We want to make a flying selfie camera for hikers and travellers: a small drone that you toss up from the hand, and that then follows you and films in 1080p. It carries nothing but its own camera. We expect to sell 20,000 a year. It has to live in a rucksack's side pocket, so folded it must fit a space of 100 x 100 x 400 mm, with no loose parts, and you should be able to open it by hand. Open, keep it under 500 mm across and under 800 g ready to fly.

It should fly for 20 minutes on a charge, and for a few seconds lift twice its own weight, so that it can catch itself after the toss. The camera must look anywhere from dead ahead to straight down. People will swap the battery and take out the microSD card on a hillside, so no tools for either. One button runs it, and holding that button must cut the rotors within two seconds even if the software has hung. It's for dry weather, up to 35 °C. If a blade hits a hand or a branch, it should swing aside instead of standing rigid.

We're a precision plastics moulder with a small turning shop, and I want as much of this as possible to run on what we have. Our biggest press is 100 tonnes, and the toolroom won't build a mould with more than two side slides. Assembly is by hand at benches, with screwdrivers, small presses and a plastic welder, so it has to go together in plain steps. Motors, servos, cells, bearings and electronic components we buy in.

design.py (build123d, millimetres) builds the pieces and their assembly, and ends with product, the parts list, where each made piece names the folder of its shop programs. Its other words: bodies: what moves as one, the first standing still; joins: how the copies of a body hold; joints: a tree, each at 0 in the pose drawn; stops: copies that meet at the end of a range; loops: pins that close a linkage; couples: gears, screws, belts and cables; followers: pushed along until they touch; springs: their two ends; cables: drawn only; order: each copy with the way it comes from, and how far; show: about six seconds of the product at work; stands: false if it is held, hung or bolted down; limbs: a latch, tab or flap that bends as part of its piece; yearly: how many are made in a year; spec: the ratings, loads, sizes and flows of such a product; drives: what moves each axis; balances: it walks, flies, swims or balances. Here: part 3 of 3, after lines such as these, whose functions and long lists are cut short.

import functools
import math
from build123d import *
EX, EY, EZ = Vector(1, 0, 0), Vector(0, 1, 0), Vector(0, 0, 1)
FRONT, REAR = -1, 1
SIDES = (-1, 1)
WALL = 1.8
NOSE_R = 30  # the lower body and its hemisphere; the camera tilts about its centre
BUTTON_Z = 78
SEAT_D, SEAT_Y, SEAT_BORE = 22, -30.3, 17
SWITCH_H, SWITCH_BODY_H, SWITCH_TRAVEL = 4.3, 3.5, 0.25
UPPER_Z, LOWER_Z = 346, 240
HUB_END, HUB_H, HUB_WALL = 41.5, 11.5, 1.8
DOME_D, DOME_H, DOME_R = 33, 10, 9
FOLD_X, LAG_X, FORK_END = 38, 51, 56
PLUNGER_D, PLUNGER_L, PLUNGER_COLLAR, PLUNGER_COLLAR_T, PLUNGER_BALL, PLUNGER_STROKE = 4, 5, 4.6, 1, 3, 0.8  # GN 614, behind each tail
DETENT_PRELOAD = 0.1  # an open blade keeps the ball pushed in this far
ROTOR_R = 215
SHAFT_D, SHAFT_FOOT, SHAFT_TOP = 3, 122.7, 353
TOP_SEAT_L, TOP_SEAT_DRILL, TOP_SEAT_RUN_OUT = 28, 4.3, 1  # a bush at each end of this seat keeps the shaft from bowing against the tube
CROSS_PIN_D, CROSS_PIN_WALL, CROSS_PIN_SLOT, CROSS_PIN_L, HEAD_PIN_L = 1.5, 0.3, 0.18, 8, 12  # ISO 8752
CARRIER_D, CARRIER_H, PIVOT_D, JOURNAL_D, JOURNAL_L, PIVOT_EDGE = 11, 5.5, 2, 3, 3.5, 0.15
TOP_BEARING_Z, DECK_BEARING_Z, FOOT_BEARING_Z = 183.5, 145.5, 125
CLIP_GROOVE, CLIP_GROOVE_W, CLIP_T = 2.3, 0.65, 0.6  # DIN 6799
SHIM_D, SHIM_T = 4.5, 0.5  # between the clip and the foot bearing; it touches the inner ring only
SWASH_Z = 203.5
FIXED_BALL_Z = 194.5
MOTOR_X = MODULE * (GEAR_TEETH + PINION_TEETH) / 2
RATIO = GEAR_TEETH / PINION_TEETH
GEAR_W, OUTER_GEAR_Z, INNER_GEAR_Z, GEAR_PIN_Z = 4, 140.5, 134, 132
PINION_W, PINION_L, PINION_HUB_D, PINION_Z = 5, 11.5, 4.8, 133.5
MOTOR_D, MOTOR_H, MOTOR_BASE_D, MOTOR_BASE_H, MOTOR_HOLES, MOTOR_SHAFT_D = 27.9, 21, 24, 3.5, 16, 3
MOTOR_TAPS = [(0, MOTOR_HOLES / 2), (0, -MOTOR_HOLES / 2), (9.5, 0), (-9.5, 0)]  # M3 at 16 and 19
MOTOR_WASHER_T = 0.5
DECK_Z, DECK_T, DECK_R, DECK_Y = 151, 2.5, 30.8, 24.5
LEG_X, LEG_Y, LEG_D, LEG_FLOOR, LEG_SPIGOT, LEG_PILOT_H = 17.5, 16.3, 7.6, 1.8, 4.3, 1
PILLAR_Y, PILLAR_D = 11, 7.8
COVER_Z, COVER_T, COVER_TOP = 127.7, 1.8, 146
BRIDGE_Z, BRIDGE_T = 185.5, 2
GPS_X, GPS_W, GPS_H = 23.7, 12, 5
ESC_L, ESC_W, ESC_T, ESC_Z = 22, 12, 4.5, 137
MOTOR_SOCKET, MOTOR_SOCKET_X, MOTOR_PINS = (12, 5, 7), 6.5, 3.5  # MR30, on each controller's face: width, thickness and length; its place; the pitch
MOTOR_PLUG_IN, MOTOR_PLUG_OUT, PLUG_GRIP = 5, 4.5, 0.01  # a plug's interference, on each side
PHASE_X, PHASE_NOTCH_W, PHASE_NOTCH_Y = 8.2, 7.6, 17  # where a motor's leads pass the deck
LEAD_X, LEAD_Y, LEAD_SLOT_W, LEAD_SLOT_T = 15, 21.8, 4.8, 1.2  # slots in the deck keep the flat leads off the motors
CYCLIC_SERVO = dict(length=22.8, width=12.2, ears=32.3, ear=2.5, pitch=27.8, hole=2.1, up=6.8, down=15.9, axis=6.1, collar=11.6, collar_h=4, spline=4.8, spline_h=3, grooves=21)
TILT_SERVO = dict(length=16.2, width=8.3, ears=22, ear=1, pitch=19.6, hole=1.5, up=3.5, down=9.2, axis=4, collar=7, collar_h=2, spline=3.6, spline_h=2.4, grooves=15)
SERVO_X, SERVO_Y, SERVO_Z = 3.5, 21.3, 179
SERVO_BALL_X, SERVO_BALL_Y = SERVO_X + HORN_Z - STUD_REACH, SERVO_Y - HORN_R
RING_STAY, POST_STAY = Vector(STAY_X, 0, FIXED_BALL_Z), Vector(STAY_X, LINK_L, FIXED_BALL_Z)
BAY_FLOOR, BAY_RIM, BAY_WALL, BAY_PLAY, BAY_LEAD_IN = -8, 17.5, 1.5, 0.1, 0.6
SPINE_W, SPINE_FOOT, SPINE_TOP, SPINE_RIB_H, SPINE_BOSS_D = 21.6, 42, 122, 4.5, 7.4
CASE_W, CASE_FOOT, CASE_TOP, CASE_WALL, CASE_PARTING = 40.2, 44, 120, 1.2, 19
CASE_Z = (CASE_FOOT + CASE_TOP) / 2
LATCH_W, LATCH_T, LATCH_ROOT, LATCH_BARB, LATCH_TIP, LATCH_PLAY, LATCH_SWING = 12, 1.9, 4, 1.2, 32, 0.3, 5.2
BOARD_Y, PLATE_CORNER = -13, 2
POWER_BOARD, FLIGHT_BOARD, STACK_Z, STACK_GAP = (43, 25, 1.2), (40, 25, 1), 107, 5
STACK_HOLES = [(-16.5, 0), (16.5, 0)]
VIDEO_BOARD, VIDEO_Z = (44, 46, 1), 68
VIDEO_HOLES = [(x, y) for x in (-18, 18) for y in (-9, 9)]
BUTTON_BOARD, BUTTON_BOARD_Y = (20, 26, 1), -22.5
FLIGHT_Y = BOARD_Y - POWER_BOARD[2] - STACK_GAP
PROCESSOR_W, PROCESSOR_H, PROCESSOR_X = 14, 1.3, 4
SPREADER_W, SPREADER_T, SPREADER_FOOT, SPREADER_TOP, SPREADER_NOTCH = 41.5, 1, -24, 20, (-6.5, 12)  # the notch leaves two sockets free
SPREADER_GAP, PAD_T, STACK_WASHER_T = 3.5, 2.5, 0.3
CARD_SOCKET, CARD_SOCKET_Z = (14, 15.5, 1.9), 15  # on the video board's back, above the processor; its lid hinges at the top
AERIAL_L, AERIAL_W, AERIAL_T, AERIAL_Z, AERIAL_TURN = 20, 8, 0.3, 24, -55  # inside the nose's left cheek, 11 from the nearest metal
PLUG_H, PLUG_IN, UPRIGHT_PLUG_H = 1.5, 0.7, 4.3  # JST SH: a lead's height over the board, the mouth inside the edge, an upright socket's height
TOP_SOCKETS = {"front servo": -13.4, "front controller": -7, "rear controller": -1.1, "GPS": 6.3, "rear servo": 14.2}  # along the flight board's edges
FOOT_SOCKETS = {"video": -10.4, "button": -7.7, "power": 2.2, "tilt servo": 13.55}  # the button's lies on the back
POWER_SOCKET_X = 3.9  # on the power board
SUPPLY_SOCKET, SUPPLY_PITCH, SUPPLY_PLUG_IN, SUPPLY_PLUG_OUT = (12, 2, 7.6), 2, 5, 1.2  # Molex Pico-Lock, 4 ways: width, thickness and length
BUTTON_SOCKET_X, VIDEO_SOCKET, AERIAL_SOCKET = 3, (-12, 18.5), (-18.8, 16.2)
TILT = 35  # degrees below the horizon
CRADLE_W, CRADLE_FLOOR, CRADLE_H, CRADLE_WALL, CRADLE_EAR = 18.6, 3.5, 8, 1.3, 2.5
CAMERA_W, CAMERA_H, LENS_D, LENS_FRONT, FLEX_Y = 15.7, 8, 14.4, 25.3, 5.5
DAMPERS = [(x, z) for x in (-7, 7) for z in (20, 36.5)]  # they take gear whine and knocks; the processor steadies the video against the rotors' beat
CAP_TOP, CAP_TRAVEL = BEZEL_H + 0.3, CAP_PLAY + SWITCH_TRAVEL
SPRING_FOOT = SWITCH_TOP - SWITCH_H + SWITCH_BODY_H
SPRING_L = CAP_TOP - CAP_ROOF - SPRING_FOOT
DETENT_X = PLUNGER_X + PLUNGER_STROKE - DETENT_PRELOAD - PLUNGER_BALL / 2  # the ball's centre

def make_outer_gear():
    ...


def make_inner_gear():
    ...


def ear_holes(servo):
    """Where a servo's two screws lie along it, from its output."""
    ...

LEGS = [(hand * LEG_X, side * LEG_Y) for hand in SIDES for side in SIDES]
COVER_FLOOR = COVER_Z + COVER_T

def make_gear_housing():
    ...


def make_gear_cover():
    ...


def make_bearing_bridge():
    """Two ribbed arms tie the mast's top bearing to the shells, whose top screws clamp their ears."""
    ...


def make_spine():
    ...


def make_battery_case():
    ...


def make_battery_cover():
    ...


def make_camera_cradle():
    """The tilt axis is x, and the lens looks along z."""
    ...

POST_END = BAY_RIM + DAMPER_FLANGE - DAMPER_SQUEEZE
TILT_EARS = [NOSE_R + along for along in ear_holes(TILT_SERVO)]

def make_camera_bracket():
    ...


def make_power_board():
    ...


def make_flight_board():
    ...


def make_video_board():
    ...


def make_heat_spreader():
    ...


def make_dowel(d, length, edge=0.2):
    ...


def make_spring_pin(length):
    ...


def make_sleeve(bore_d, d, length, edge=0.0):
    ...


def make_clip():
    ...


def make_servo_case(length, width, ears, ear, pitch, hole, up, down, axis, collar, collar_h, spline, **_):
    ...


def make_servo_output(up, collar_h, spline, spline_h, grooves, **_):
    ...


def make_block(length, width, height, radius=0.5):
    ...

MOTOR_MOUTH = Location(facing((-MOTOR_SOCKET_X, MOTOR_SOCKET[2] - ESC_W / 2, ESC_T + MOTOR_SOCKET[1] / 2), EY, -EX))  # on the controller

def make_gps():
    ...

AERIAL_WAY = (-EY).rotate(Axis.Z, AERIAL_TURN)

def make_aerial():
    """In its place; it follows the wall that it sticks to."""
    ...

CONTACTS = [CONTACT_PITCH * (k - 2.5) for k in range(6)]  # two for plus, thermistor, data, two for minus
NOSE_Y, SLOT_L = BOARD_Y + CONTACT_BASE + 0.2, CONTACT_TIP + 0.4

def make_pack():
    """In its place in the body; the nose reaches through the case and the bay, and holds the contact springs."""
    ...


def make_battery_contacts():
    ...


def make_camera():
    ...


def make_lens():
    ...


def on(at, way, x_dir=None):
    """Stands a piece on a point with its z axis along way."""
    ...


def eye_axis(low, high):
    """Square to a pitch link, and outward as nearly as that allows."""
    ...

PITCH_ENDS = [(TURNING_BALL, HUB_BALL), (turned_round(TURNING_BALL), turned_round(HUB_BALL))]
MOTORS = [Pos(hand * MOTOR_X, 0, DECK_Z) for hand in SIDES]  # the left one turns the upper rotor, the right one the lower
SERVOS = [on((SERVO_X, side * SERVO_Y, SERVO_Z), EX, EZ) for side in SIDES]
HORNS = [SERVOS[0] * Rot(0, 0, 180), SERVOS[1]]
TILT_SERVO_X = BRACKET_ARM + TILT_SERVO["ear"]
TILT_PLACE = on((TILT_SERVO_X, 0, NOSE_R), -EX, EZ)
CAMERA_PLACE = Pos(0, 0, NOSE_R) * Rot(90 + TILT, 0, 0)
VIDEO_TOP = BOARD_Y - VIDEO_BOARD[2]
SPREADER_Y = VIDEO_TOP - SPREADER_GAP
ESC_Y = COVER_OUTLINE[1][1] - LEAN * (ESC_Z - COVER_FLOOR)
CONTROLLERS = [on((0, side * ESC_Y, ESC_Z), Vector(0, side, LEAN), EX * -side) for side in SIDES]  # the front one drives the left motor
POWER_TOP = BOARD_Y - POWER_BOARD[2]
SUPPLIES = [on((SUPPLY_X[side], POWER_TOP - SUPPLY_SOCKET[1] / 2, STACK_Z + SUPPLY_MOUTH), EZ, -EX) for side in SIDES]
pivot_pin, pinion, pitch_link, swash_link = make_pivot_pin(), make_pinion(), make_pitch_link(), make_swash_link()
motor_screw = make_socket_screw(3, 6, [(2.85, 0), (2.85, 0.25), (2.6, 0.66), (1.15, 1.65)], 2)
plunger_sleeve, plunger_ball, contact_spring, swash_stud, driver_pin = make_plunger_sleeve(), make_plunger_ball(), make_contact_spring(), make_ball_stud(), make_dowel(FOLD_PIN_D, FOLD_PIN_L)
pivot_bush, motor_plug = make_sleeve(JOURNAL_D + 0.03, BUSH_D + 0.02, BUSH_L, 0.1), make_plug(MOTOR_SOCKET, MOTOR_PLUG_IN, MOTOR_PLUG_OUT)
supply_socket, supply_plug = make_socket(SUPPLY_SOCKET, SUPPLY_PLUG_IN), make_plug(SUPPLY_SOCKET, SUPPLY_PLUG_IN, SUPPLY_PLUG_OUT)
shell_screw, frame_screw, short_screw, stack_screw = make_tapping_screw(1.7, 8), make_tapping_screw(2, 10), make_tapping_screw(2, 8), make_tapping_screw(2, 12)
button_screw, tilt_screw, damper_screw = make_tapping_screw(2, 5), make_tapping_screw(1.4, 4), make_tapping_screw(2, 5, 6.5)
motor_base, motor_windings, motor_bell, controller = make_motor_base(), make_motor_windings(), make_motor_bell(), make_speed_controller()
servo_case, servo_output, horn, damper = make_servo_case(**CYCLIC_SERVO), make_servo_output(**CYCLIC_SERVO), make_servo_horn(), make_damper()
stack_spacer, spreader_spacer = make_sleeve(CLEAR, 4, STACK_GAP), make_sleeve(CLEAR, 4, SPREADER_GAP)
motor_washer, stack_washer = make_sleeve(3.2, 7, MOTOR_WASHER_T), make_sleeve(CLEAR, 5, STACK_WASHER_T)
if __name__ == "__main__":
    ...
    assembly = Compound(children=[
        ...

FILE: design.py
        Pos(0, 0, FOOT_BEARING_Z - SHIM_T) * make_sleeve(SHAFT_D + 0.05, SHIM_D, SHIM_T),  # Shaft shim-1
        Pos(0, 0, FOOT_BEARING_Z - SHIM_T - CLIP_T) * Rot(0, 0, -90) * make_clip(),  # Shaft clip-1
        Pos(0, 0, OUTER_GEAR_Z) * make_outer_gear(),  # Outer gear-1
        Pos(0, 0, INNER_GEAR_Z) * make_inner_gear(),  # Inner gear-1
        on((0, 0, GEAR_PIN_Z), EY) * make_spring_pin(CROSS_PIN_L),  # Gear pin-1
        Pos(-MOTOR_X, 0, PINION_Z) * pinion,  # Pinion-1
        Pos(MOTOR_X, 0, PINION_Z + PINION_L) * Rot(180, 0, 0) * pinion,  # Pinion-2
        *[place * motor_base for place in MOTORS],  # Motor base
        *[place * motor_windings for place in MOTORS],  # Motor stator
        *[place * motor_bell for place in MOTORS],  # Motor rotor
        *[place * on((0, side * MOTOR_HOLES / 2, -DECK_T), -EZ) * motor_washer for place in MOTORS for side in SIDES],  # Motor washer
        *[place * on((0, side * MOTOR_HOLES / 2, -DECK_T - MOTOR_WASHER_T), -EZ) * motor_screw for place in MOTORS for side in SIDES],  # Motor screw
        make_gear_housing(),  # Gear housing-1
        make_gear_cover(),  # Gear cover-1
        make_bearing_bridge(),  # Bearing bridge-1
        *[Pos(0, side * PILLAR_Y, BRIDGE_Z + BRIDGE_T) * short_screw for side in SIDES],  # Bridge screw
        *[Pos(x, y, COVER_FLOOR + LEG_FLOOR) * frame_screw for x, y in LEGS],  # Frame screw
        *[place * servo_case for place in SERVOS],  # Cyclic servo case
        *[place * servo_output for place in SERVOS],  # Cyclic servo output
        *[place * horn for place in HORNS],  # Cyclic servo horn
        *[place * Pos(along, 0, CYCLIC_SERVO["ear"]) * short_screw for place in SERVOS for along in ear_holes(CYCLIC_SERVO)],  # Servo screw
        *[place * controller for place in CONTROLLERS],  # Speed controller
        *[place * MOTOR_MOUTH * motor_plug for place in CONTROLLERS],  # Motor plug
        Pos(GPS_X, 0, BRIDGE_Z + BRIDGE_T) * make_gps(),  # GPS receiver-1
        make_spine(),  # Spine-1
        make_aerial(),  # WiFi aerial-1
        on((0, BOARD_Y, STACK_Z), -EY, EX) * make_power_board(),  # Power board-1
        on((0, BOARD_Y, STACK_Z), EY, EX) * make_battery_contacts(),  # Battery contacts-1
        *[place * supply_socket for place in SUPPLIES],  # Supply socket
        *[place * supply_plug for place in SUPPLIES],  # Supply plug
        *[on((x, FLIGHT_Y + STACK_GAP, STACK_Z + z), -EY) * stack_spacer for x, z in STACK_HOLES],  # Stack spacer
        on((0, FLIGHT_Y, STACK_Z), -EY, EX) * make_flight_board(),  # Flight board-1
        *[on((x, FLIGHT_Y - FLIGHT_BOARD[2], STACK_Z + z), -EY) * stack_washer for x, z in STACK_HOLES],  # Stack washer
        *[on((x, FLIGHT_Y - FLIGHT_BOARD[2] - STACK_WASHER_T, STACK_Z + z), -EY) * stack_screw for x, z in STACK_HOLES],  # Stack screw
        on((0, BOARD_Y, VIDEO_Z), -EY, EX) * make_video_board(),  # Video board-1
        on((0, BOARD_Y, VIDEO_Z + CARD_SOCKET_Z), EY, EX) * make_block(*CARD_SOCKET),  # Card socket-1

        on((PROCESSOR_X, VIDEO_TOP, VIDEO_Z), -EY, EX) * make_block(PROCESSOR_W, PROCESSOR_W, PROCESSOR_H),  # Processor-1
        on((PROCESSOR_X, VIDEO_TOP - PROCESSOR_H, VIDEO_Z), -EY, EX) * make_block(PROCESSOR_W, PROCESSOR_W, PAD_T),  # Thermal pad-1
        *[on((x, VIDEO_TOP, VIDEO_Z + z), -EY) * spreader_spacer for x, z in VIDEO_HOLES],  # Spreader spacer
        on((0, SPREADER_Y, VIDEO_Z), -EY, EX) * make_heat_spreader(),  # Heat spreader-1
        *[on((x, SPREADER_Y - SPREADER_T, VIDEO_Z + z), -EY) * frame_screw for x, z in VIDEO_HOLES],  # Spreader screw
        make_battery_case(),  # Battery case-1
        make_pack(),  # Battery pack-1
        *[on((x, NOSE_Y + SLOT_L, STACK_Z), -EY, EX) * contact_spring for x in CONTACTS],  # Pack contact
        make_battery_cover(),  # Battery cover-1
        make_camera_bracket(),  # Camera bracket-1
        *[on((x, BAY_RIM, z), EY) * damper for x, z in DAMPERS],  # Camera damper
        *[on((x, POST_END, z), EY) * damper_screw for x, z in DAMPERS],  # Damper screw
        TILT_PLACE * make_servo_case(**TILT_SERVO),  # Tilt servo case-1
        CAMERA_PLACE * on((TILT_SERVO_X, 0, 0), -EX, EZ) * make_servo_output(**TILT_SERVO),  # Tilt servo output-1
        *[on((TILT_SERVO_X, 0, z), EX) * tilt_screw for z in TILT_EARS],  # Tilt servo screw
        on((CRADLE_EAR - CRADLE_W / 2, 0, NOSE_R), -EX) * make_dowel(PIVOT_D, 6),  # Camera pivot-1
        CAMERA_PLACE * make_camera_cradle(),  # Camera cradle-1
        CAMERA_PLACE * make_camera(),  # Camera-1
        CAMERA_PLACE * make_lens(),  # Camera lens-1
    ])


def made(name, material, finish):
    return {name: {"folder": name.lower().replace(" ", "_"), "material": material, "finish": finish}}


def bought(name, sold_as, finish=None, material=None, grams=None, **more):
    return {name: {"bought": sold_as, **{key: value for key, value in dict(finish=finish, material=material, grams=grams, **more).items() if value}}}


def thread(male, d, pitch, start, end):
    return {"male": male, "d": d, "pitch": pitch, "from": start, "to": end}


def copies(name, *numbers):
    return [f"{name}-{n}" for n in numbers]


def hinge(name, base, moves, at, axis, **more):
    return {"name": name, "type": "hinge", "on": base, "moves": moves, "at": list(at), "axis": list(axis), **more}


def slide(name, at, travel, **more):
    """On the frame, toward the rear."""
    return {"name": name, "type": "slide", "on": "frame", "moves": name, "at": list(at), "axis": list(EY), "range": [0, travel], **more}


def ball(name, base, moves, at, axis, swing):
    return {"name": name, "type": "ball", "on": base, "moves": moves, "at": list(at), "axis": list(axis), "range": [-swing, swing]}


def put(names, way=None, travel=None):
    return {"put": [names] if isinstance(names, str) else names, **({"from": list(way), "travel": travel} if way else {})}


def group(name, *steps):
    return {"group": name, "steps": list(steps)}


def bearing(name, number=1):
    return [f"{name} inner-{number}", f"{name} outer-{number}"]


WHITE, BLACK, BLACK_STEEL = "white plastic", "black plastic", "blackened steel"
NYLON, HOUSING, ACETAL = "PA6-GF30", "PC-ABS", "acetal (POM)"
MOTOR = "brushless outrunner motor 2208, 1500 KV, 11.1 V 80 W, 12 A peak, 3 mm shaft with a collar through the base, 8 mm pilot"
SERVO = "digital micro servo 23 x 12, metal gears, 5 V, 0.18 N m, with horn"
SMALL_SERVO = "hobby servo sub-micro 2.5 g, 5 V, 0.05 N m"
SWITCH = "tactile switch 6 x 6 x 4.3, surface mount, 2.6 N"
PLUNGER = "spring ball plunger GN 614, press-in, 4 x 5, stainless, 2.5 to 6 N"
PACK = "lithium-ion pack 3S of 18650 cells, 11.1 V 3000 mAh, 30 A, with protection board, balancer, thermistor and contact springs"
CAMERA = "camera module 5 MP CMOS, 1080p, M12 lens, with flex"
BLADES = ["upper right", "upper left", "lower right", "lower left"]
SERVO_NAMES = ["front servo", "rear servo"]
SERVO_SWING, SWASH_SWING, FEATHERING = 14, 13, 10
LAG_FORWARD, UPPER_LAG_BACK, LOWER_LAG_BACK = 125, 89, 93  # until the blade meets the hub
PACK_CONTACTS = copies("Pack contact", *range(1, len(CONTACTS) + 1))
UP, DOWN, LOOK = EZ, -EZ, (-EY).rotate(Axis.X, TILT)

pieces = {}
for entry in [
    *[made(name, HOUSING, WHITE) for name in ("Front shell", "Rear shell", "Battery cover")],
    *[made(name, HOUSING, BLACK) for name in ("Spine", "Battery case", "Camera cradle", "Camera bracket")],
    *[made(name, NYLON, BLACK) for name in ("Upper hub half", "Lower hub half", "Knuckle", "Upper blade", "Lower blade", "Gear housing", "Gear cover", "Bearing bridge", "Swash turning ring", "Swash fixed ring")],
    *[made(name, ACETAL, WHITE) for name in ("Outer gear", "Inner gear")],
    *[made(name, ACETAL, "dark grey plastic") for name in ("Pitch link", "Swash link")],
    made("Window", "PC", "#15181a clear"),
    made("Light ring", "PC", "#19b4f0 plastic"),
    *[made(name, "ABS", "chrome") for name in ("Bezel", "Button cap")],
    made("Outer shaft", "stainless steel 304", "polished steel"),
    made("Inner shaft", "stainless steel 420", "polished steel"),
    made("Pinion", "brass C360", "brass"),
    made("Pivot pin", "case-hardening steel 16MnCr5", "ground steel"),
    *[made(name, "aluminium 6061-T6", "aluminium") for name in ("Hub carrier", "Mast spacer")],
    made("Lock collar", "aluminium 6061-T6", "black anodised"),
    made("Button spring", "stainless steel 304", "steel"),
    made("Heat spreader", "aluminium 5052-H32", "black anodised"),
    *[made(name, "FR4", "green") for name in ("Power board", "Flight board", "Video board", "Button board")],
    bought("Shell screw", "TAPPING 1.7x8", BLACK_STEEL),
    bought("Button screw", "TAPPING 2x5"),
    *[bought(name, "TAPPING 2x8") for name in ("Bridge screw", "Servo screw")],
    *[bought(name, "TAPPING 2x10") for name in ("Frame screw", "Spreader screw")],
    bought("Stack screw", "TAPPING 2x12"),
    bought("Tilt servo screw", "TAPPING 1.4x4"),
    bought("Damper screw", "washer-head tapping screw 2 x 5, flange 6.5", "zinc steel", "steel", 0.3, threads=[thread(True, 2, -0.9, [0, 0, 0], [0, 0, -5])]),
    bought("Hub screw", "ISO4762 M2.5x20", BLACK_STEEL),
    bought("Hub nut", "ISO4032 M2.5", BLACK_STEEL),
    bought("Blade screw", "ISO7380 M2.5x12", BLACK_STEEL),
    bought("Blade nut", "ISO10511 M2.5", BLACK_STEEL),
    bought("Stud nut", "ISO4032 M2", BLACK_STEEL),
    bought("Motor screw", "ISO7380 M3x6"),
    bought("Motor washer", "ISO7089 M3"),
    bought("Stack washer", "NYLON M2"),
    bought("Collar screw", "ISO4026 M2.5x4"),
    *[bought(name, "hardened dowel pin 2 m6 x 12, steel, ISO 8734", "ground steel", "hardened steel, 60 HRC", 0.3) for name in ("Fold pin", "Driver pin")],
    bought("Detent sleeve", PLUNGER, "steel", "stainless steel", 0.25),
    bought("Detent ball", PLUNGER, "polished steel", "hardened stainless steel", 0.11),
    bought("Camera pivot", "ISO2338 2x6"),
    bought("Head pin", "slotted spring pin ISO 8752 1.5 x 12, heavy duty, 1.58 kN", "oiled spring steel", "spring steel", 0.1, flexible=True),
    bought("Gear pin", "slotted spring pin ISO 8752 1.5 x 8, heavy duty, 1.58 kN", "oiled spring steel", "spring steel", 0.066, flexible=True),
    bought("Shaft clip", "DIN6799 2.3"),
    bought("Shaft shim", "shim washer 3 x 4.5 x 0.5, hardened stainless", "steel", "stainless steel", 0.03),
    bought("Stud insert", "INSERT M2x4"),
    bought("Ball stud", "linkage ball stud 4 mm, M2 x 4", BLACK_STEEL, "steel", 0.45, threads=[thread(True, 2, 0.4, [0, 0, 0], [0, 0, -4])]),
    bought("Swash stud", "linkage ball stud 4 mm, thread-forming 2 x 4", BLACK_STEEL, "steel", 0.45, threads=[thread(True, 2, -0.6, [0, 0, 0], [0, 0, -4])]),
    *[bought(name, "wrapped composite bush 3 x 4.5 x 3", "bronze", "steel, bronze and PTFE", 0.2) for name in ("Mast bush", "Pivot bush")],
    *[bought(f"{name} {ring}", sold_as, "steel", "bearing steel", grams * share) for ring, share in (("inner", 0.3), ("outer", 0.7)) for name, sold_as, grams in (
        ("Mast bearing", "ball bearing MR126ZZ, 6 x 12 x 4", 1.7), ("Foot bearing", "ball bearing 683ZZ, 3 x 7 x 3", 0.45), ("Swash bearing", "ball bearing 6702ZZ, 15 x 21 x 4", 3.3))],
    *[bought(name, "spherical plain bearing GE6C, 6 x 14 x 6", "steel", "bearing steel", 2) for name in ("Centre ball", "Centre ball race")],
    bought("Motor base", MOTOR, "black anodised", "aluminium 7075", 5.2, threads=[thread(False, 3, 0.5, [x, y, 0], [x, y, MOTOR_BASE_H]) for x, y in MOTOR_TAPS]),
    bought("Motor stator", MOTOR, "copper", "copper on silicon steel", 16.3),
    bought("Motor rotor", MOTOR, "grey anodised", "aluminium and steel", 16.5),
    bought("Speed controller", "brushless speed controller 3S, 11.1 V 15 A, sensorless, with stall cut-off and MR30 motor socket", "blue plastic", "circuit board in shrink sleeve", 7.5),
    bought("Motor plug", "keyed plug MR30, 3 ways, 15 A", "yellow plastic", "brass in nylon", 1),
    bought("Supply socket", "board socket Molex Pico-Lock 205338, 4 ways at 2 mm, two to a pole, 13 A", BLACK, "copper alloy in nylon", 0.3),
    bought("Supply plug", "keyed plug Molex Pico-Lock 205341, 4 ways at 2 mm, two to a pole, 13 A", WHITE, "copper alloy in nylon", 0.25),
    bought("Cyclic servo case", SERVO, BLACK, "pa6, glass-filled", 12.7),
    bought("Cyclic servo output", SERVO, "brass", "brass", 0.7),
    bought("Cyclic servo horn", SERVO, WHITE, "pom", 0.4),
    bought("Tilt servo case", SMALL_SERVO, BLACK, "pa6, glass-filled", 2.4),
    bought("Tilt servo output", SMALL_SERVO, WHITE, "pom", 0.1),
    bought("Camera", CAMERA, BLACK, "plastics and circuit board", 6),
    bought("Camera lens", CAMERA, "#1d4a42 plastic", "glass", 0.5),
    bought("Camera damper", "rubber grommet for a 6 mm hole, 6 x 4, 1.5 mm panel", "black rubber", "rubber", 0.23, flexible=True),
    bought("Battery pack", PACK, "blue plastic", "lithium-ion cells in shrink sleeve", 155),
    bought("Pack contact", PACK, "gold", "phosphor bronze", 0.05, flexible=True),
    bought("Battery contacts", "blade battery connector, 6 ways at 2.5 mm, two to a pole, 30 A", BLACK, "brass in nylon", 1.2),
    bought("GPS receiver", "GPS receiver with 12 mm patch antenna, 3.3 V", "#c9b28a plastic", "ceramic and circuit board", 3.5),
    bought("WiFi aerial", "self-adhesive flex antenna 2.4 GHz, 20 x 8, U.FL lead", BLACK, "polyimide", 0.5),
    bought("Processor", "quad-core application processor with stacked memory, BGA 14 x 14, 1.5 W", BLACK, "epoxy", 0.6),
    bought("Thermal pad", "self-adhesive thermal gap pad 14 x 14 x 2.5, 3 W/mK", "grey rubber", "silicone", 1),
    bought("Stack spacer", "round spacer M2 x 5, bore 2.2, outside 4, nylon", WHITE, "nylon", 0.05),
    bought("Spreader spacer", "round spacer M2 x 3.5, bore 2.2, outside 4, nylon", WHITE, "nylon", 0.03),
    bought("Card socket", "microSD socket with hinged lid, surface mount, 14 x 15.5 x 1.9", "steel", "stainless steel and nylon", 0.6),
    bought("Switch body", SWITCH, BLACK, "pa6", 0.25),
    bought("Switch stem", SWITCH, "grey plastic", "pom", 0.025),
]:
    pieces.update(entry)
for name in ("Swash turning ring", "Swash fixed ring"):
    pieces[name]["set"] = True

bodies = {
    "frame": ["Spine-1"],
    "upper rotor": ["Inner shaft-1", "Inner gear-1", "Gear pin-1", "Head pin-1", "Shaft clip-1", "Shaft shim-1", "Foot bearing inner-1",
                    *(c for name in ("Upper hub half", "Hub screw", "Hub nut", "Fold pin", "Detent sleeve") for c in copies(name, 1, 2))],
    "lower rotor": ["Outer shaft-1", "Outer gear-1", "Mast spacer-1", "Centre ball-1", "Lock collar-1", "Collar screw-1", "Hub carrier-1",
                    *copies("Mast bush", 1, 2, 3), *(c for name in ("Mast bearing inner", "Pivot pin", "Driver pin") for c in copies(name, 1, 2))],
    "lower hub": [*(c for name in ("Lower hub half", "Pivot bush", "Stud insert", "Ball stud") for c in copies(name, 1, 2)),
                  *(c for name in ("Hub screw", "Hub nut", "Fold pin", "Detent sleeve") for c in copies(name, 3, 4))],
    "turning ring": ["Swash turning ring-1", "Centre ball race-1", "Swash bearing inner-1", *copies("Swash stud", 1, 2)],
    "fixed ring": ["Swash fixed ring-1", "Swash bearing outer-1"],
    "stay link": ["Swash link-3"],
    "upper motor": ["Motor rotor-1", "Pinion-1"],
    "lower motor": ["Motor rotor-2", "Pinion-2"],
    "camera": ["Camera cradle-1", "Camera-1", "Camera lens-1", "Tilt servo output-1"],
    "button": ["Button cap-1"],
    "switch": ["Switch stem-1"],
    "battery": ["Battery case-1", "Battery pack-1", "Battery cover-1", *PACK_CONTACTS],
}
joints = [
    hinge("upper rotor", "frame", "upper rotor", (0, 0, UPPER_Z), EZ),
    hinge("lower rotor", "frame", "lower rotor", (0, 0, LOWER_Z), EZ),
    hinge("upper motor", "frame", "upper motor", (-MOTOR_X, 0, DECK_Z), EZ),
    hinge("lower motor", "frame", "lower motor", (MOTOR_X, 0, DECK_Z), EZ),
    hinge("feathering", "lower rotor", "lower hub", (0, 0, LOWER_Z), EX, range=[-FEATHERING, FEATHERING]),
    ball("swashplate", "lower rotor", "turning ring", (0, 0, SWASH_Z), EZ, SWASH_SWING),
    hinge("swash bearing", "turning ring", "fixed ring", (0, 0, SWASH_Z), EZ),
    ball("stay link", "frame", "stay link", POST_STAY, EX, 20),
    hinge("camera tilt", "frame", "camera", (0, 0, NOSE_R), EX, range=[-TILT, 90 - TILT]),
    slide("button", (0, SEAT_Y, BUTTON_Z), CAP_TRAVEL),
    slide("switch", (0, SEAT_Y, BUTTON_Z), SWITCH_TRAVEL),
    slide("battery", (0, BAY_FLOOR, CASE_Z), NOSE_R + 5 - BAY_FLOOR, comes_out=True, after={"latch": LATCH_SWING}, holds_by=["Battery case-1", "Spine-1"]),
]
loops = [{"between": ["stay link", "fixed ring"], "type": "ball", "at": list(RING_STAY), "axis": [1, 0, 0]}]
stops = [{"joint": "button", "at": 0, "between": ["Button cap-1", "Light ring-1"]}, {"joint": "button", "at": CAP_TRAVEL, "between": ["Button cap-1", "Switch stem-1"]},
         {"joint": "switch", "at": SWITCH_TRAVEL, "between": ["Switch stem-1", "Switch body-1"]}, {"joint": "battery", "at": 0, "between": ["Battery case-1", "Spine-1"]}]
latch = {"name": "latch", "of": "Battery case-1", "box": [[-LATCH_W / 2 - 0.4, LATCH_ROOT, CASE_TOP - LATCH_T - 0.6], [LATCH_W / 2 + 0.4, LATCH_TIP + 1, CASE_TOP + 2]],
         "at": [0, LATCH_ROOT, CASE_TOP - 1], "axis": list(-EX), "range": [0, LATCH_SWING]}
followers = [{"joint": "switch", "between": ["Switch stem-1", "Button cap-1"], "toward": -1}]
blade_steps = []
# The blades are lifted by hand until they click, and stand level from then on, at rest too: 2.9 N on a flank of 45 degrees, 15.7 from the pin, holds
# 46 mN m without friction, against 9 mN m of weight. To stow them the hubs are crossed by hand, and the upper blades fold between the lower ones.
for n, name in enumerate(BLADES, 1):
    hand, z, upper = (-1, 1)[n % 2], (UPPER_Z, LOWER_Z)[n > 2], n <= 2
    blade, half = (f"Upper blade-{n}", f"Upper hub half-{n}") if upper else (f"Lower blade-{n - 2}", f"Lower hub half-{n - 2}")
    bodies[f"{name} knuckle"], bodies[f"{name} blade"] = [f"Knuckle-{n}", f"Blade screw-{n}", f"Blade nut-{n}"], [blade]
    bodies[f"{name} detent"] = [f"Detent ball-{n}"]
    hub = "upper rotor" if upper else "lower hub"
    joints.append(hinge(f"{name} fold", hub, f"{name} knuckle", (hand * FOLD_X, 0, z), EY * hand, range=[0, 90], holds_by=[f"Detent ball-{n}", f"Knuckle-{n}"], **({"after": {"upper rotor": 90}} if upper else {})))
    joints.append({"name": f"{name} detent", "type": "slide", "on": hub, "moves": f"{name} detent", "at": [hand * DETENT_X, 0, z], "axis": [-hand, 0, 0], "range": [-DETENT_PRELOAD, PLUNGER_STROKE - DETENT_PRELOAD]})
    followers.append({"joint": f"{name} detent", "between": [f"Detent ball-{n}", f"Knuckle-{n}"], "toward": -1})
    joints.append(hinge(f"{name} lag", f"{name} knuckle", f"{name} blade", (hand * LAG_X, 0, z), EZ * (-1 if upper else 1), range=[-LAG_FORWARD, UPPER_LAG_BACK if upper else LOWER_LAG_BACK], holds_by=[blade, f"Knuckle-{n}"]))
    stops += [{"joint": f"{name} fold", "at": at, "between": [f"Knuckle-{n}", half]} for at in (0, 90)]
    stops += [{"joint": f"{name} detent", "at": at, "between": [f"Detent ball-{n}", f"Detent sleeve-{n}"]} for at in (-DETENT_PRELOAD, PLUNGER_STROKE - DETENT_PRELOAD)]
    blade_steps += [put(blade, EX * hand, 15), put(f"Blade screw-{n}", UP, 16)]
for n, (side, name, (low, high)) in enumerate(zip(SIDES, SERVO_NAMES, PITCH_ENDS), 1):
    bodies[name] = [f"Cyclic servo output-{n}", f"Cyclic servo horn-{n}", f"Ball stud-{n + 2}", f"Stud nut-{n}"]
    bodies[f"{name} link"], bodies[f"pitch link {n}"] = [f"Swash link-{n}"], [f"Pitch link-{n}"]
    joints.append(hinge(name, "frame", name, (SERVO_BALL_X, side * SERVO_Y, SERVO_Z), EX * -side, range=[-SERVO_SWING, SERVO_SWING]))
    joints.append(ball(f"{name} link", name, f"{name} link", (SERVO_BALL_X, side * SERVO_BALL_Y, SERVO_Z), EX, 20))
    joints.append(ball(f"pitch link {n}", "lower hub", f"pitch link {n}", high, eye_axis(low, high), 15))
    loops.append({"between": [f"{name} link", "fixed ring"], "type": "ball", "at": [SERVO_BALL_X, side * SERVO_BALL_Y, FIXED_BALL_Z], "axis": [1, 0, 0]})
    loops.append({"between": [f"pitch link {n}", "turning ring"], "type": "ball", "at": list(low), "axis": [0, 1, 0]})

# The hub screws, the ball studs, the collar's screw and the motor screws take thread locker; the blade screws are set to their friction against lock nuts.
joins = [
    # The mast's bearings lie shut in between a shoulder and a gear, spacer or clip. The brass inserts are knurled and set hot
    *[[a, b, "press"] for a, b in (
        ("Mast bearing outer-1", "Gear housing-1"), ("Mast bearing outer-2", "Bearing bridge-1"), ("Foot bearing outer-1", "Gear cover-1"),
        ("Outer gear-1", "Outer shaft-1"), ("Mast bush-1", "Outer shaft-1"), ("Mast bush-2", "Outer shaft-1"), ("Mast bush-3", "Outer shaft-1"),
        ("Pinion-1", "Motor rotor-1"), ("Pinion-2", "Motor rotor-2"), ("Pivot pin-1", "Hub carrier-1"), ("Pivot pin-2", "Hub carrier-1"),
        ("Gear pin-1", "Inner shaft-1"), ("Head pin-1", "Inner shaft-1"), ("Stud insert-1", "Lower hub half-1"), ("Stud insert-2", "Lower hub half-2"),
        ("Driver pin-1", "Lock collar-1"), ("Driver pin-2", "Lock collar-1"), ("Camera cradle-1", "Tilt servo output-1"),
        *((f"Blade nut-{n}", f"Knuckle-{n}") for n in (1, 2, 3, 4)),
        *((f"{plug}-{n}", f"{socket}-{n}") for plug, socket in (("Motor plug", "Speed controller"), ("Supply plug", "Supply socket")) for n in (1, 2)))],
    *[[a, b, "stake"] for a, b in (("Swash turning ring-1", "Centre ball race-1"), ("Swash turning ring-1", "Swash bearing inner-1"), ("Swash fixed ring-1", "Swash bearing outer-1"))],
    # Cells, controllers, GPS, aerial and pad stick by double-sided tape, which is not drawn
    *[[a, b, "glue"] for a, b in (
        ("Window-1", "Front shell-1"), ("Bezel-1", "Front shell-1"), ("Light ring-1", "Bezel-1"), ("Camera-1", "Camera cradle-1"), ("Battery pack-1", "Battery case-1"),
        ("Speed controller-1", "Gear cover-1"), ("Speed controller-2", "Gear cover-1"), ("GPS receiver-1", "Bearing bridge-1"), ("WiFi aerial-1", "Front shell-1"),
        ("Thermal pad-1", "Processor-1"), ("Camera pivot-1", "Camera bracket-1"))],
    *[[a, b, "solder"] for a, b in (("Switch body-1", "Button board-1"), ("Processor-1", "Video board-1"), ("Card socket-1", "Video board-1"), ("Battery contacts-1", "Power board-1"),
                                    ("Supply socket-1", "Power board-1"), ("Supply socket-2", "Power board-1"))],
    ["Battery cover-1", "Battery case-1", "weld"],  # ultrasonic; the ridge that melts is left off
    ["Shaft clip-1", "Inner shaft-1", "snap"],
]


def fold_steps(*numbers):
    """Into an open hub half: the plungers, the fold pins, and the knuckles with their nuts."""
    return [*(put([f"Detent sleeve-{n}", f"Detent ball-{n}"], -EY, 15) for n in numbers), put(copies("Fold pin", *numbers), -EY, 15),
            *(step for n in numbers for step in (group(f"knuckle {n}", put(f"Knuckle-{n}"), put(f"Blade nut-{n}", DOWN, 5)), put(f"@knuckle {n}", -EY, 15)))]


order = [
    put("Gear housing-1"),
    put(bearing("Mast bearing", 1), DOWN, 25),
    *[step for n in (1, 2) for step in (
        group(f"motor {n}", put([f"Motor base-{n}", f"Motor stator-{n}", f"Motor rotor-{n}"]), put(f"Pinion-{n}", DOWN, 15)), put(f"@motor {n}", UP, 60))],
    put(copies("Motor washer", 1, 2, 3, 4), DOWN, 25), put(copies("Motor screw", 1, 2, 3, 4), DOWN, 25),
    group("bridge", put("Bearing bridge-1"), put(bearing("Mast bearing", 2), UP, 20), put("GPS receiver-1", UP, 20)),
    put("@bridge", UP, 20),
    put(copies("Bridge screw", 1, 2), UP, 25),
    group("outer shaft", put("Outer shaft-1"), put("Mast bush-1", DOWN, 8), put("Mast bush-3", UP, TOP_SEAT_L + 5), put("Mast bush-2", UP, 8), put("Outer gear-1", DOWN, 12)),
    put("@outer shaft", DOWN, 215),
    put("Mast spacer-1", UP, 155),
    group("fixed ring", put("Swash fixed ring-1"), put(bearing("Swash bearing"), UP, 8)),
    group("swashplate", put("Swash turning ring-1"), put(["Centre ball-1", "Centre ball race-1"], UP, 10), put("@fixed ring", DOWN, 10), put("Swash stud-1", -EY, 6), put("Swash stud-2", EY, 6)),
    put("@swashplate", UP, 150),
    group("collar", put("Lock collar-1"), put(copies("Driver pin", 1, 2), UP, 14)),
    put("@collar", UP, 145),
    put("Hub carrier-1", UP, 105),
    put("Pivot pin-1", EX, 10), put("Pivot pin-2", -EX, 10),
    put("Pivot bush-1", EX, 5), put("Pivot bush-2", -EX, 5),
    group("inner shaft", put("Inner shaft-1"), put("Inner gear-1", DOWN, 17), put("Gear pin-1", -EY, 12)),
    put("@inner shaft", DOWN, 230),
    group("cover", put("Gear cover-1"), put(bearing("Foot bearing"), DOWN, 8), put("Speed controller-1", -EY, 10), put("Speed controller-2", EY, 10)),
    put("@cover", DOWN, 30),
    put("Shaft shim-1", DOWN, 4), put("Shaft clip-1", EY, 8),
    put(copies("Motor plug", 1, 2), UP, MOTOR_PLUG_IN + 0.5),
    group("camera", put("Camera cradle-1"), put(["Camera-1", "Camera lens-1"], LOOK, 12)),
    group("gimbal", put("Camera bracket-1"), put("@camera", -EY, 20), put("Camera pivot-1", -EX, 8), put(["Tilt servo case-1", "Tilt servo output-1"], EX, 10), put(copies("Tilt servo screw", 1, 2), EX, 8)),
    group("power board", put("Power board-1"), put("Battery contacts-1", EY, 5), put(copies("Supply socket", 1, 2), -EY, 5)),
    group("video board", put("Video board-1"), put("Processor-1", -EY, 5), put("Card socket-1", EY, 5)),
    group("spine", put("Spine-1"), put(copies("Camera damper", 1, 2, 3, 4), EY, 8), put("@gimbal", -EY, 45), put(copies("Damper screw", 1, 2, 3, 4), EY, 10),
          put("@video board", -EY, 20), put("Thermal pad-1", -EY, 20), put(copies("Spreader spacer", 1, 2, 3, 4), -EY, 20), put("Heat spreader-1", -EY, 20), put(copies("Spreader screw", 1, 2, 3, 4), -EY, 20),
          put("@power board", -EY, 20)),
    put("@spine", DOWN, 15),
    put(copies("Frame screw", 1, 2, 3, 4), UP, 70),
    put(copies("Supply plug", 1, 2), UP, SUPPLY_PLUG_IN + 0.5),  # before the flight board covers them
    put(copies("Stack spacer", 1, 2), -EY, 20), put("Flight board-1", -EY, 20), put(copies("Stack washer", 1, 2), -EY, 20), put(copies("Stack screw", 1, 2), -EY, 20),
    put("Ball stud-5", -EX, 6), put("Stud nut-3", EX, 4), put("Swash link-3", -EX, 6),
    *[step for n, side in enumerate(SIDES, 1) for step in (
        group(f"servo {n}", put([f"Cyclic servo case-{n}", f"Cyclic servo output-{n}", f"Cyclic servo horn-{n}"]), put(f"Ball stud-{n + 2}", -EX, 5), put(f"Stud nut-{n}", EX, 5),
              put(f"Swash link-{n}", -EX, 3.5)),
        put(f"@servo {n}", EX, 40))],
    put(copies("Servo screw", 1, 2, 3, 4), EX, 35),
    *[group(f"lower half {n}", put(f"Lower hub half-{n}"), put(f"Stud insert-{n}", EY * side, 6), put(f"Ball stud-{n}", EY * side, 6)) for n, side in enumerate(SIDES, 1)],
    put("@lower half 2", EY, 20),
    *fold_steps(3, 4),
    put("@lower half 1", -EY, 20),
    put("Hub nut-3", EY, 10), put("Hub nut-4", -EY, 10), put("Hub screw-3", -EY, 30), put("Hub screw-4", EY, 30),
    *[put(f"Pitch link-{n}", eye_axis(*ends), 15) for n, ends in enumerate(PITCH_ENDS, 1)],
    put("Collar screw-1", EX, 12),  # once the links have turned the collar to their own phase
    put("Head pin-1", -EY, 12),
    put("Upper hub half-2", EY, 20),
    *fold_steps(1, 2),
    put("Upper hub half-1", -EY, 20),
    put("Hub nut-1", EY, 12), put("Hub nut-2", -EY, 12), put("Hub screw-1", -EY, 30), put("Hub screw-2", EY, 30),
    group("button board", put("Button board-1"), put(["Switch body-1", "Switch stem-1"], -EY, 5)),
    group("front shell", put("Front shell-1"), put("Window-1", (0, -1, -1), 10), put("WiFi aerial-1", -AERIAL_WAY, 8), put("Bezel-1", -EY, 6),
          put("Light ring-1", EY, 35), put("Button cap-1", EY, 35), put("Button spring-1", EY, 35), put("@button board", EY, 30), put(copies("Button screw", 1, 2), EY, 30)),
    put("@front shell", -EY, 45),
    put("Rear shell-1", EY, 45),
    put(copies("Shell screw", 1, 2, 3, 4, 5, 6), EY, 40),
    *blade_steps,
    group("battery", put("Battery case-1"), put(["Battery pack-1", *PACK_CONTACTS], EY, 45), put("Battery cover-1", EY, 15)),
    put("@battery", EY, 45),
]


def lead(d, finish, *corners):
    """A cable on the frame: straight runs, and a round bend at each corner."""
    points = [Vector(corner) for corner in corners]
    ways = [(b - a).normalized() for a, b in zip(points, points[1:])]
    through = [(points[0], ways[0])]
    for corner, before, after in zip(points[1:], ways, ways[1:]):
        reach = max(BEND * d, 2) * math.tan(math.radians(before.get_angle(after)) / 2)
        through += [(corner - before * reach, before), (corner + after * reach, after)]
    through.append((points[-1], ways[-1]))
    return {"d": d, "finish": finish, "through": [["frame", list(at), list(way)] for at, way in through]}


def flight_lead(socket, *corners):
    """A flat lead from one of the flight board's sockets; its first run is square to the edge, up to the height of the first corner."""
    x, way = (TOP_SOCKETS[socket], 1) if socket in TOP_SOCKETS else (FOOT_SOCKETS[socket], -1)
    y = FLIGHT_Y + PLUG_H if socket == "button" else PLUG_Y
    return lead(RIBBON_D, "grey rubber", (x, y, STACK_Z + way * (FLIGHT_BOARD[1] / 2 - PLUG_IN)), (x, y, corners[0]), *corners[1:])


def through_deck(hand, side):
    return [(hand * LEAD_X, side * LEAD_Y, z) for z in (DECK_Z - 18, DECK_Z + 4)]


def servo_run(side):
    """Up the servo's outer face and into its end."""
    y = side * (SERVO_Y + CYCLIC_SERVO["width"] / 2 + 1)
    return [(side * (LEAD_X - 4), y, 161), (SERVO_LEAD_X, y, 178), (SERVO_LEAD_X, y, SERVO_LOOP), (SERVO_LEAD_X, side * SERVO_Y, SERVO_LOOP), (SERVO_LEAD_X, side * SERVO_Y, SERVO_END)]


def phase_lead(hand, k):
    """From a motor's base, over the deck and down through its notch into the plug."""
    out, across = Vector(-hand, hand).normalized(), Vector(hand, hand).normalized()
    start, x = Vector(hand * MOTOR_X, 0, DECK_Z + 2) + out * 9 + across * (k * PHASE_PITCH), hand * (PHASE_X + k * PHASE_PITCH)
    end = (CONTROLLERS[hand > 0] * MOTOR_MOUTH * Pos(k * MOTOR_PINS, 0, MOTOR_PLUG_OUT)).position
    return lead(PHASE_D, ("yellow rubber", "red rubber", "black rubber")[k], start, start + out * ((x - start.X) / out.X), (x, end.Y, start.Z), end)


def supply_lead(side, k):
    """One of the four wires from a supply plug to its controller; the rear ones cross the spine's roof, and swerve round the foot bearing."""
    start = (SUPPLIES[side > 0] * Pos(k * SUPPLY_PITCH, 0, SUPPLY_PLUG_OUT)).position
    x, y = start.X, side * (ESC_Y + ESC_T / 2)
    bends = [(x, start.Y, SPINE_TOP), (x, y, COVER_Z)] if side == FRONT else [(x, start.Y, CROSSING_Z), (x - 2.5, 0, CROSSING_Z), (x + 0.5, y, CROSSING_Z)]
    return lead(POWER_D, "red rubber" if k < 0 else "black rubber", start, *bends, (*bends[-1][:2], ESC_FOOT))


BEND, RIBBON_D, PHASE_D, PHASE_PITCH, POWER_D, COAX_D, FLEX_D = 3.1, 0.9, 1.6, 1.7, 1.5, 1.1, 0.3
PLUG_Y = FLIGHT_Y - FLIGHT_BOARD[2] - PLUG_H
ESC_FOOT, CROSSING_Z = ESC_Z - ESC_W / 2, (SPINE_TOP + COVER_Z) / 2
SERVO_LEAD_X, SERVO_END = SERVO_X - CYCLIC_SERVO["down"] + 4, SERVO_Z + CYCLIC_SERVO["axis"]
SERVO_LOOP, BUTTON_FOOT, VIDEO_FOOT = SERVO_END + 4.5, BUTTON_Z - BUTTON_BOARD[1] / 2, VIDEO_Z - VIDEO_BOARD[1] / 2
TILT_LEAD_X, FLEX_Z = TILT_SERVO_X + TILT_SERVO["down"] - 3, SPINE_FOOT - 1
AERIAL_END = AERIAL_WAY * (NOSE_R - WALL - AERIAL_T - COAX_D / 2) + EZ * (AERIAL_Z + AERIAL_L / 2 - 2)
COAX_X, COAX_Y, COAX_Z = -VIDEO_BOARD[0] / 2 - 1, VIDEO_TOP - 1.3, VIDEO_Z + AERIAL_SOCKET[1]

flex = lead(FLEX_D, "#b8741a plastic", (0, VIDEO_TOP - 1, VIDEO_FOOT + PLUG_IN), (0, VIDEO_TOP - 1, FLEX_Z), (0, 3, FLEX_Z))
flex["through"] += [["camera", list((CAMERA_PLACE * Pos(0, FLEX_Y, z)).position), list(LOOK)] for z in (-3, CRADLE_FLOOR + CRADLE_WALL)]

# Rails. 11.1 V, 26 A peak: the 30 A pack, through two blades a pole and the main switch transistor on the power board, then a 12 A fuse and a 13 A plug
#        for each controller, and a 2 A fuse for each converter. 5 V, 2 A for the servos alone (1.65 A, all stalled); 5 V, 2 A for the boards (0.95 A).
#        3.3 V, 0.6 A: the flight board's regulator. 1.8 V, then 1.2 V, then 3.3 V: the video board's, which start in that order.
# Motors, 12 A peak: three phase leads, plugged into a 15 A controller each, which has four supply wires with a plug and a signal lead to the flight board.
#        The controllers sense speed from the windings and cut a stalled motor; there is no brake or encoder.
# Servos, 5 V, 0.7 A stalled (the camera's 0.25 A): a three-core lead each from the flight board's timer outputs.
# GPS, 3.3 V: four cores to the flight board's serial port, in a five-way JST SH plug, which is too wide for the video lead's four-way sockets with their 5 V.
# Button, 5 V: three cores to the flight board, with a six-way JST SH plug at each end, which is too wide for the servos' three-way sockets.
# Gyroscope, accelerometer and barometer lie on the flight board, the compass on the video board; the camera's flex and the aerial's coax go to the video board.
# Stop: a push-button controller on the power board works the main switch, and stays on if the flight controller restarts. A short press tells that to stop the
#       rotors; held for one second, the button opens the switch and cuts all drives, whatever the firmware does. On a lost link or a low pack it lands.
#       The pack is charged outside, through its own contacts.
cables = [
    *[supply_lead(side, k - 1.5) for side in SIDES for k in range(4)],
    *[phase_lead(hand, k) for hand in SIDES for k in (-1, 0, 1)],
    flight_lead("front controller", ESC_FOOT),
    flight_lead("rear controller", CROSSING_Z, (TOP_SOCKETS["rear controller"], -13, CROSSING_Z), (7.5, -6, CROSSING_Z), (7.5, ESC_Y + 2, CROSSING_Z), (7.5, ESC_Y + 2, ESC_FOOT)),
    flight_lead("front servo", 123, *through_deck(-1, FRONT), *servo_run(FRONT)),
    flight_lead("rear servo", CROSSING_Z, (12, -17, CROSSING_Z), (12, LEAD_Y, CROSSING_Z), *through_deck(1, REAR), *servo_run(REAR)),
    flight_lead("GPS", 122, (12, -23.5, 127), *through_deck(1, FRONT), (GPS_X, -19, 168), (GPS_X, -19, BRIDGE_Z + BRIDGE_T + 1.5), (GPS_X, -GPS_W / 2, BRIDGE_Z + BRIDGE_T + 1.5)),
    flight_lead("power", 90, (POWER_SOCKET_X, POWER_TOP - PLUG_H, 90), (POWER_SOCKET_X, POWER_TOP - PLUG_H, STACK_Z - POWER_BOARD[1] / 2 + PLUG_IN)),
    flight_lead("video", 92, (VIDEO_SOCKET[0], PLUG_Y, VIDEO_Z + VIDEO_SOCKET[1]), (VIDEO_SOCKET[0], VIDEO_TOP - UPRIGHT_PLUG_H, VIDEO_Z + VIDEO_SOCKET[1])),
    flight_lead("button", 93, (FOOT_SOCKETS["button"], -19.6, 88), (FOOT_SOCKETS["button"], -19.6, BUTTON_FOOT - 7), (BUTTON_SOCKET_X, BUTTON_BOARD_Y + PLUG_H, BUTTON_FOOT - 7), (BUTTON_SOCKET_X, BUTTON_BOARD_Y + PLUG_H, BUTTON_FOOT + PLUG_IN)),
    flight_lead("tilt servo", FLEX_Z - 1, (TILT_LEAD_X, -9, FLEX_Z - 1), (TILT_LEAD_X, 0, FLEX_Z - 1), (TILT_LEAD_X, 0, NOSE_R + TILT_SERVO["axis"])),
    lead(COAX_D, "black rubber", (AERIAL_SOCKET[0], COAX_Y, COAX_Z), (COAX_X, COAX_Y, COAX_Z), (COAX_X, -13, 60), (AERIAL_END.X, AERIAL_END.Y, 42), AERIAL_END),
    flex,
]

# The centre of mass lies 1.3 behind the mast; cyclic pitch trims it.
ROTOR_TORQUE, ROTOR_PEAK, ROTOR_RPM = 0.2, 0.34, 2500  # 7.2 A and 12 A, less 0.5 A idle, at 6.4 mN m/A, through 5:1 at 95%
product = {
    "name": "Coaxial selfie drone",
    "yearly": 20000,
    "pieces": pieces,
    "bodies": bodies,
    "joins": joins,
    "joints": joints,
    "loops": loops,
    "stops": stops,
    "limbs": [latch],
    "followers": followers,
    "springs": [{"copy": "Button spring-1", "from": ["frame", [0, SEAT_Y - SPRING_FOOT, BUTTON_Z]], "to": ["button", [0, SEAT_Y - SPRING_FOOT - SPRING_L, BUTTON_Z]]}],
    "couples": [{"follows": "upper motor", "drive": "upper rotor", "ratio": -RATIO, "between": ["Pinion-1", "Inner gear-1"]},
                {"follows": "lower motor", "drive": "lower rotor", "ratio": -RATIO, "between": ["Pinion-2", "Outer gear-1"]}],
    "drives": [
        *[{"joint": name, "by": [f"Motor stator-{n}", f"Motor rotor-{n}"], "rated": ROTOR_TORQUE, "peak": ROTOR_PEAK, "speed": 6 * ROTOR_RPM} for n, name in enumerate(("upper rotor", "lower rotor"), 1)],
        *[{"joint": name, "by": [f"Cyclic servo case-{n}", f"Cyclic servo output-{n}"], "rated": 0.06, "peak": 0.18, "speed": 600} for n, name in enumerate(SERVO_NAMES, 1)],
        {"joint": "camera tilt", "by": ["Tilt servo case-1", "Tilt servo output-1"], "rated": 0.017, "peak": 0.05, "speed": 400},
    ],
    "cables": cables,
    "order": order,
    "balances": True,
    "stands": False,
    "show": [
        {"move": {"button": CAP_TRAVEL, "front servo": 0, "rear servo": 0}, "seconds": 0.3},
        {"move": {"button": 0, "camera tilt": -TILT}, "seconds": 0.7},
        {"move": {"upper rotor": 360, "lower rotor": -360, "front servo": 10, "rear servo": 10}, "seconds": 1.5, "steady": True},
        {"move": {"upper rotor": 720, "lower rotor": -720, "front servo": 10, "rear servo": -10, "camera tilt": 90 - TILT}, "seconds": 1.5, "steady": True},
        {"move": {"upper rotor": 1080, "lower rotor": -1080, "front servo": 0, "rear servo": 0, "camera tilt": 0}, "seconds": 1.5, "steady": True},
        {"move": {"upper rotor": 1170}, "seconds": 0.4},
        {"move": {f"{name} fold": 90 for name in BLADES}, "seconds": 0.8},
    ],
    "spec": {"grams": 700, "size": [2 * ROTOR_R, None, UPPER_Z + HUB_H / 2 + DOME_H], "volts": 11.1, "watts": 72, "run_hours": 0.33,
             "loads": [*[{"joint": name, "newton_metres": ROTOR_PEAK} for name in ("upper rotor", "lower rotor")],
                       {"on": "Upper blade-1", "newtons": 5, "way": list(UP), "at": [0.75 * ROTOR_R, 0, UPPER_Z]}]},  # one blade's lift at the peak
}
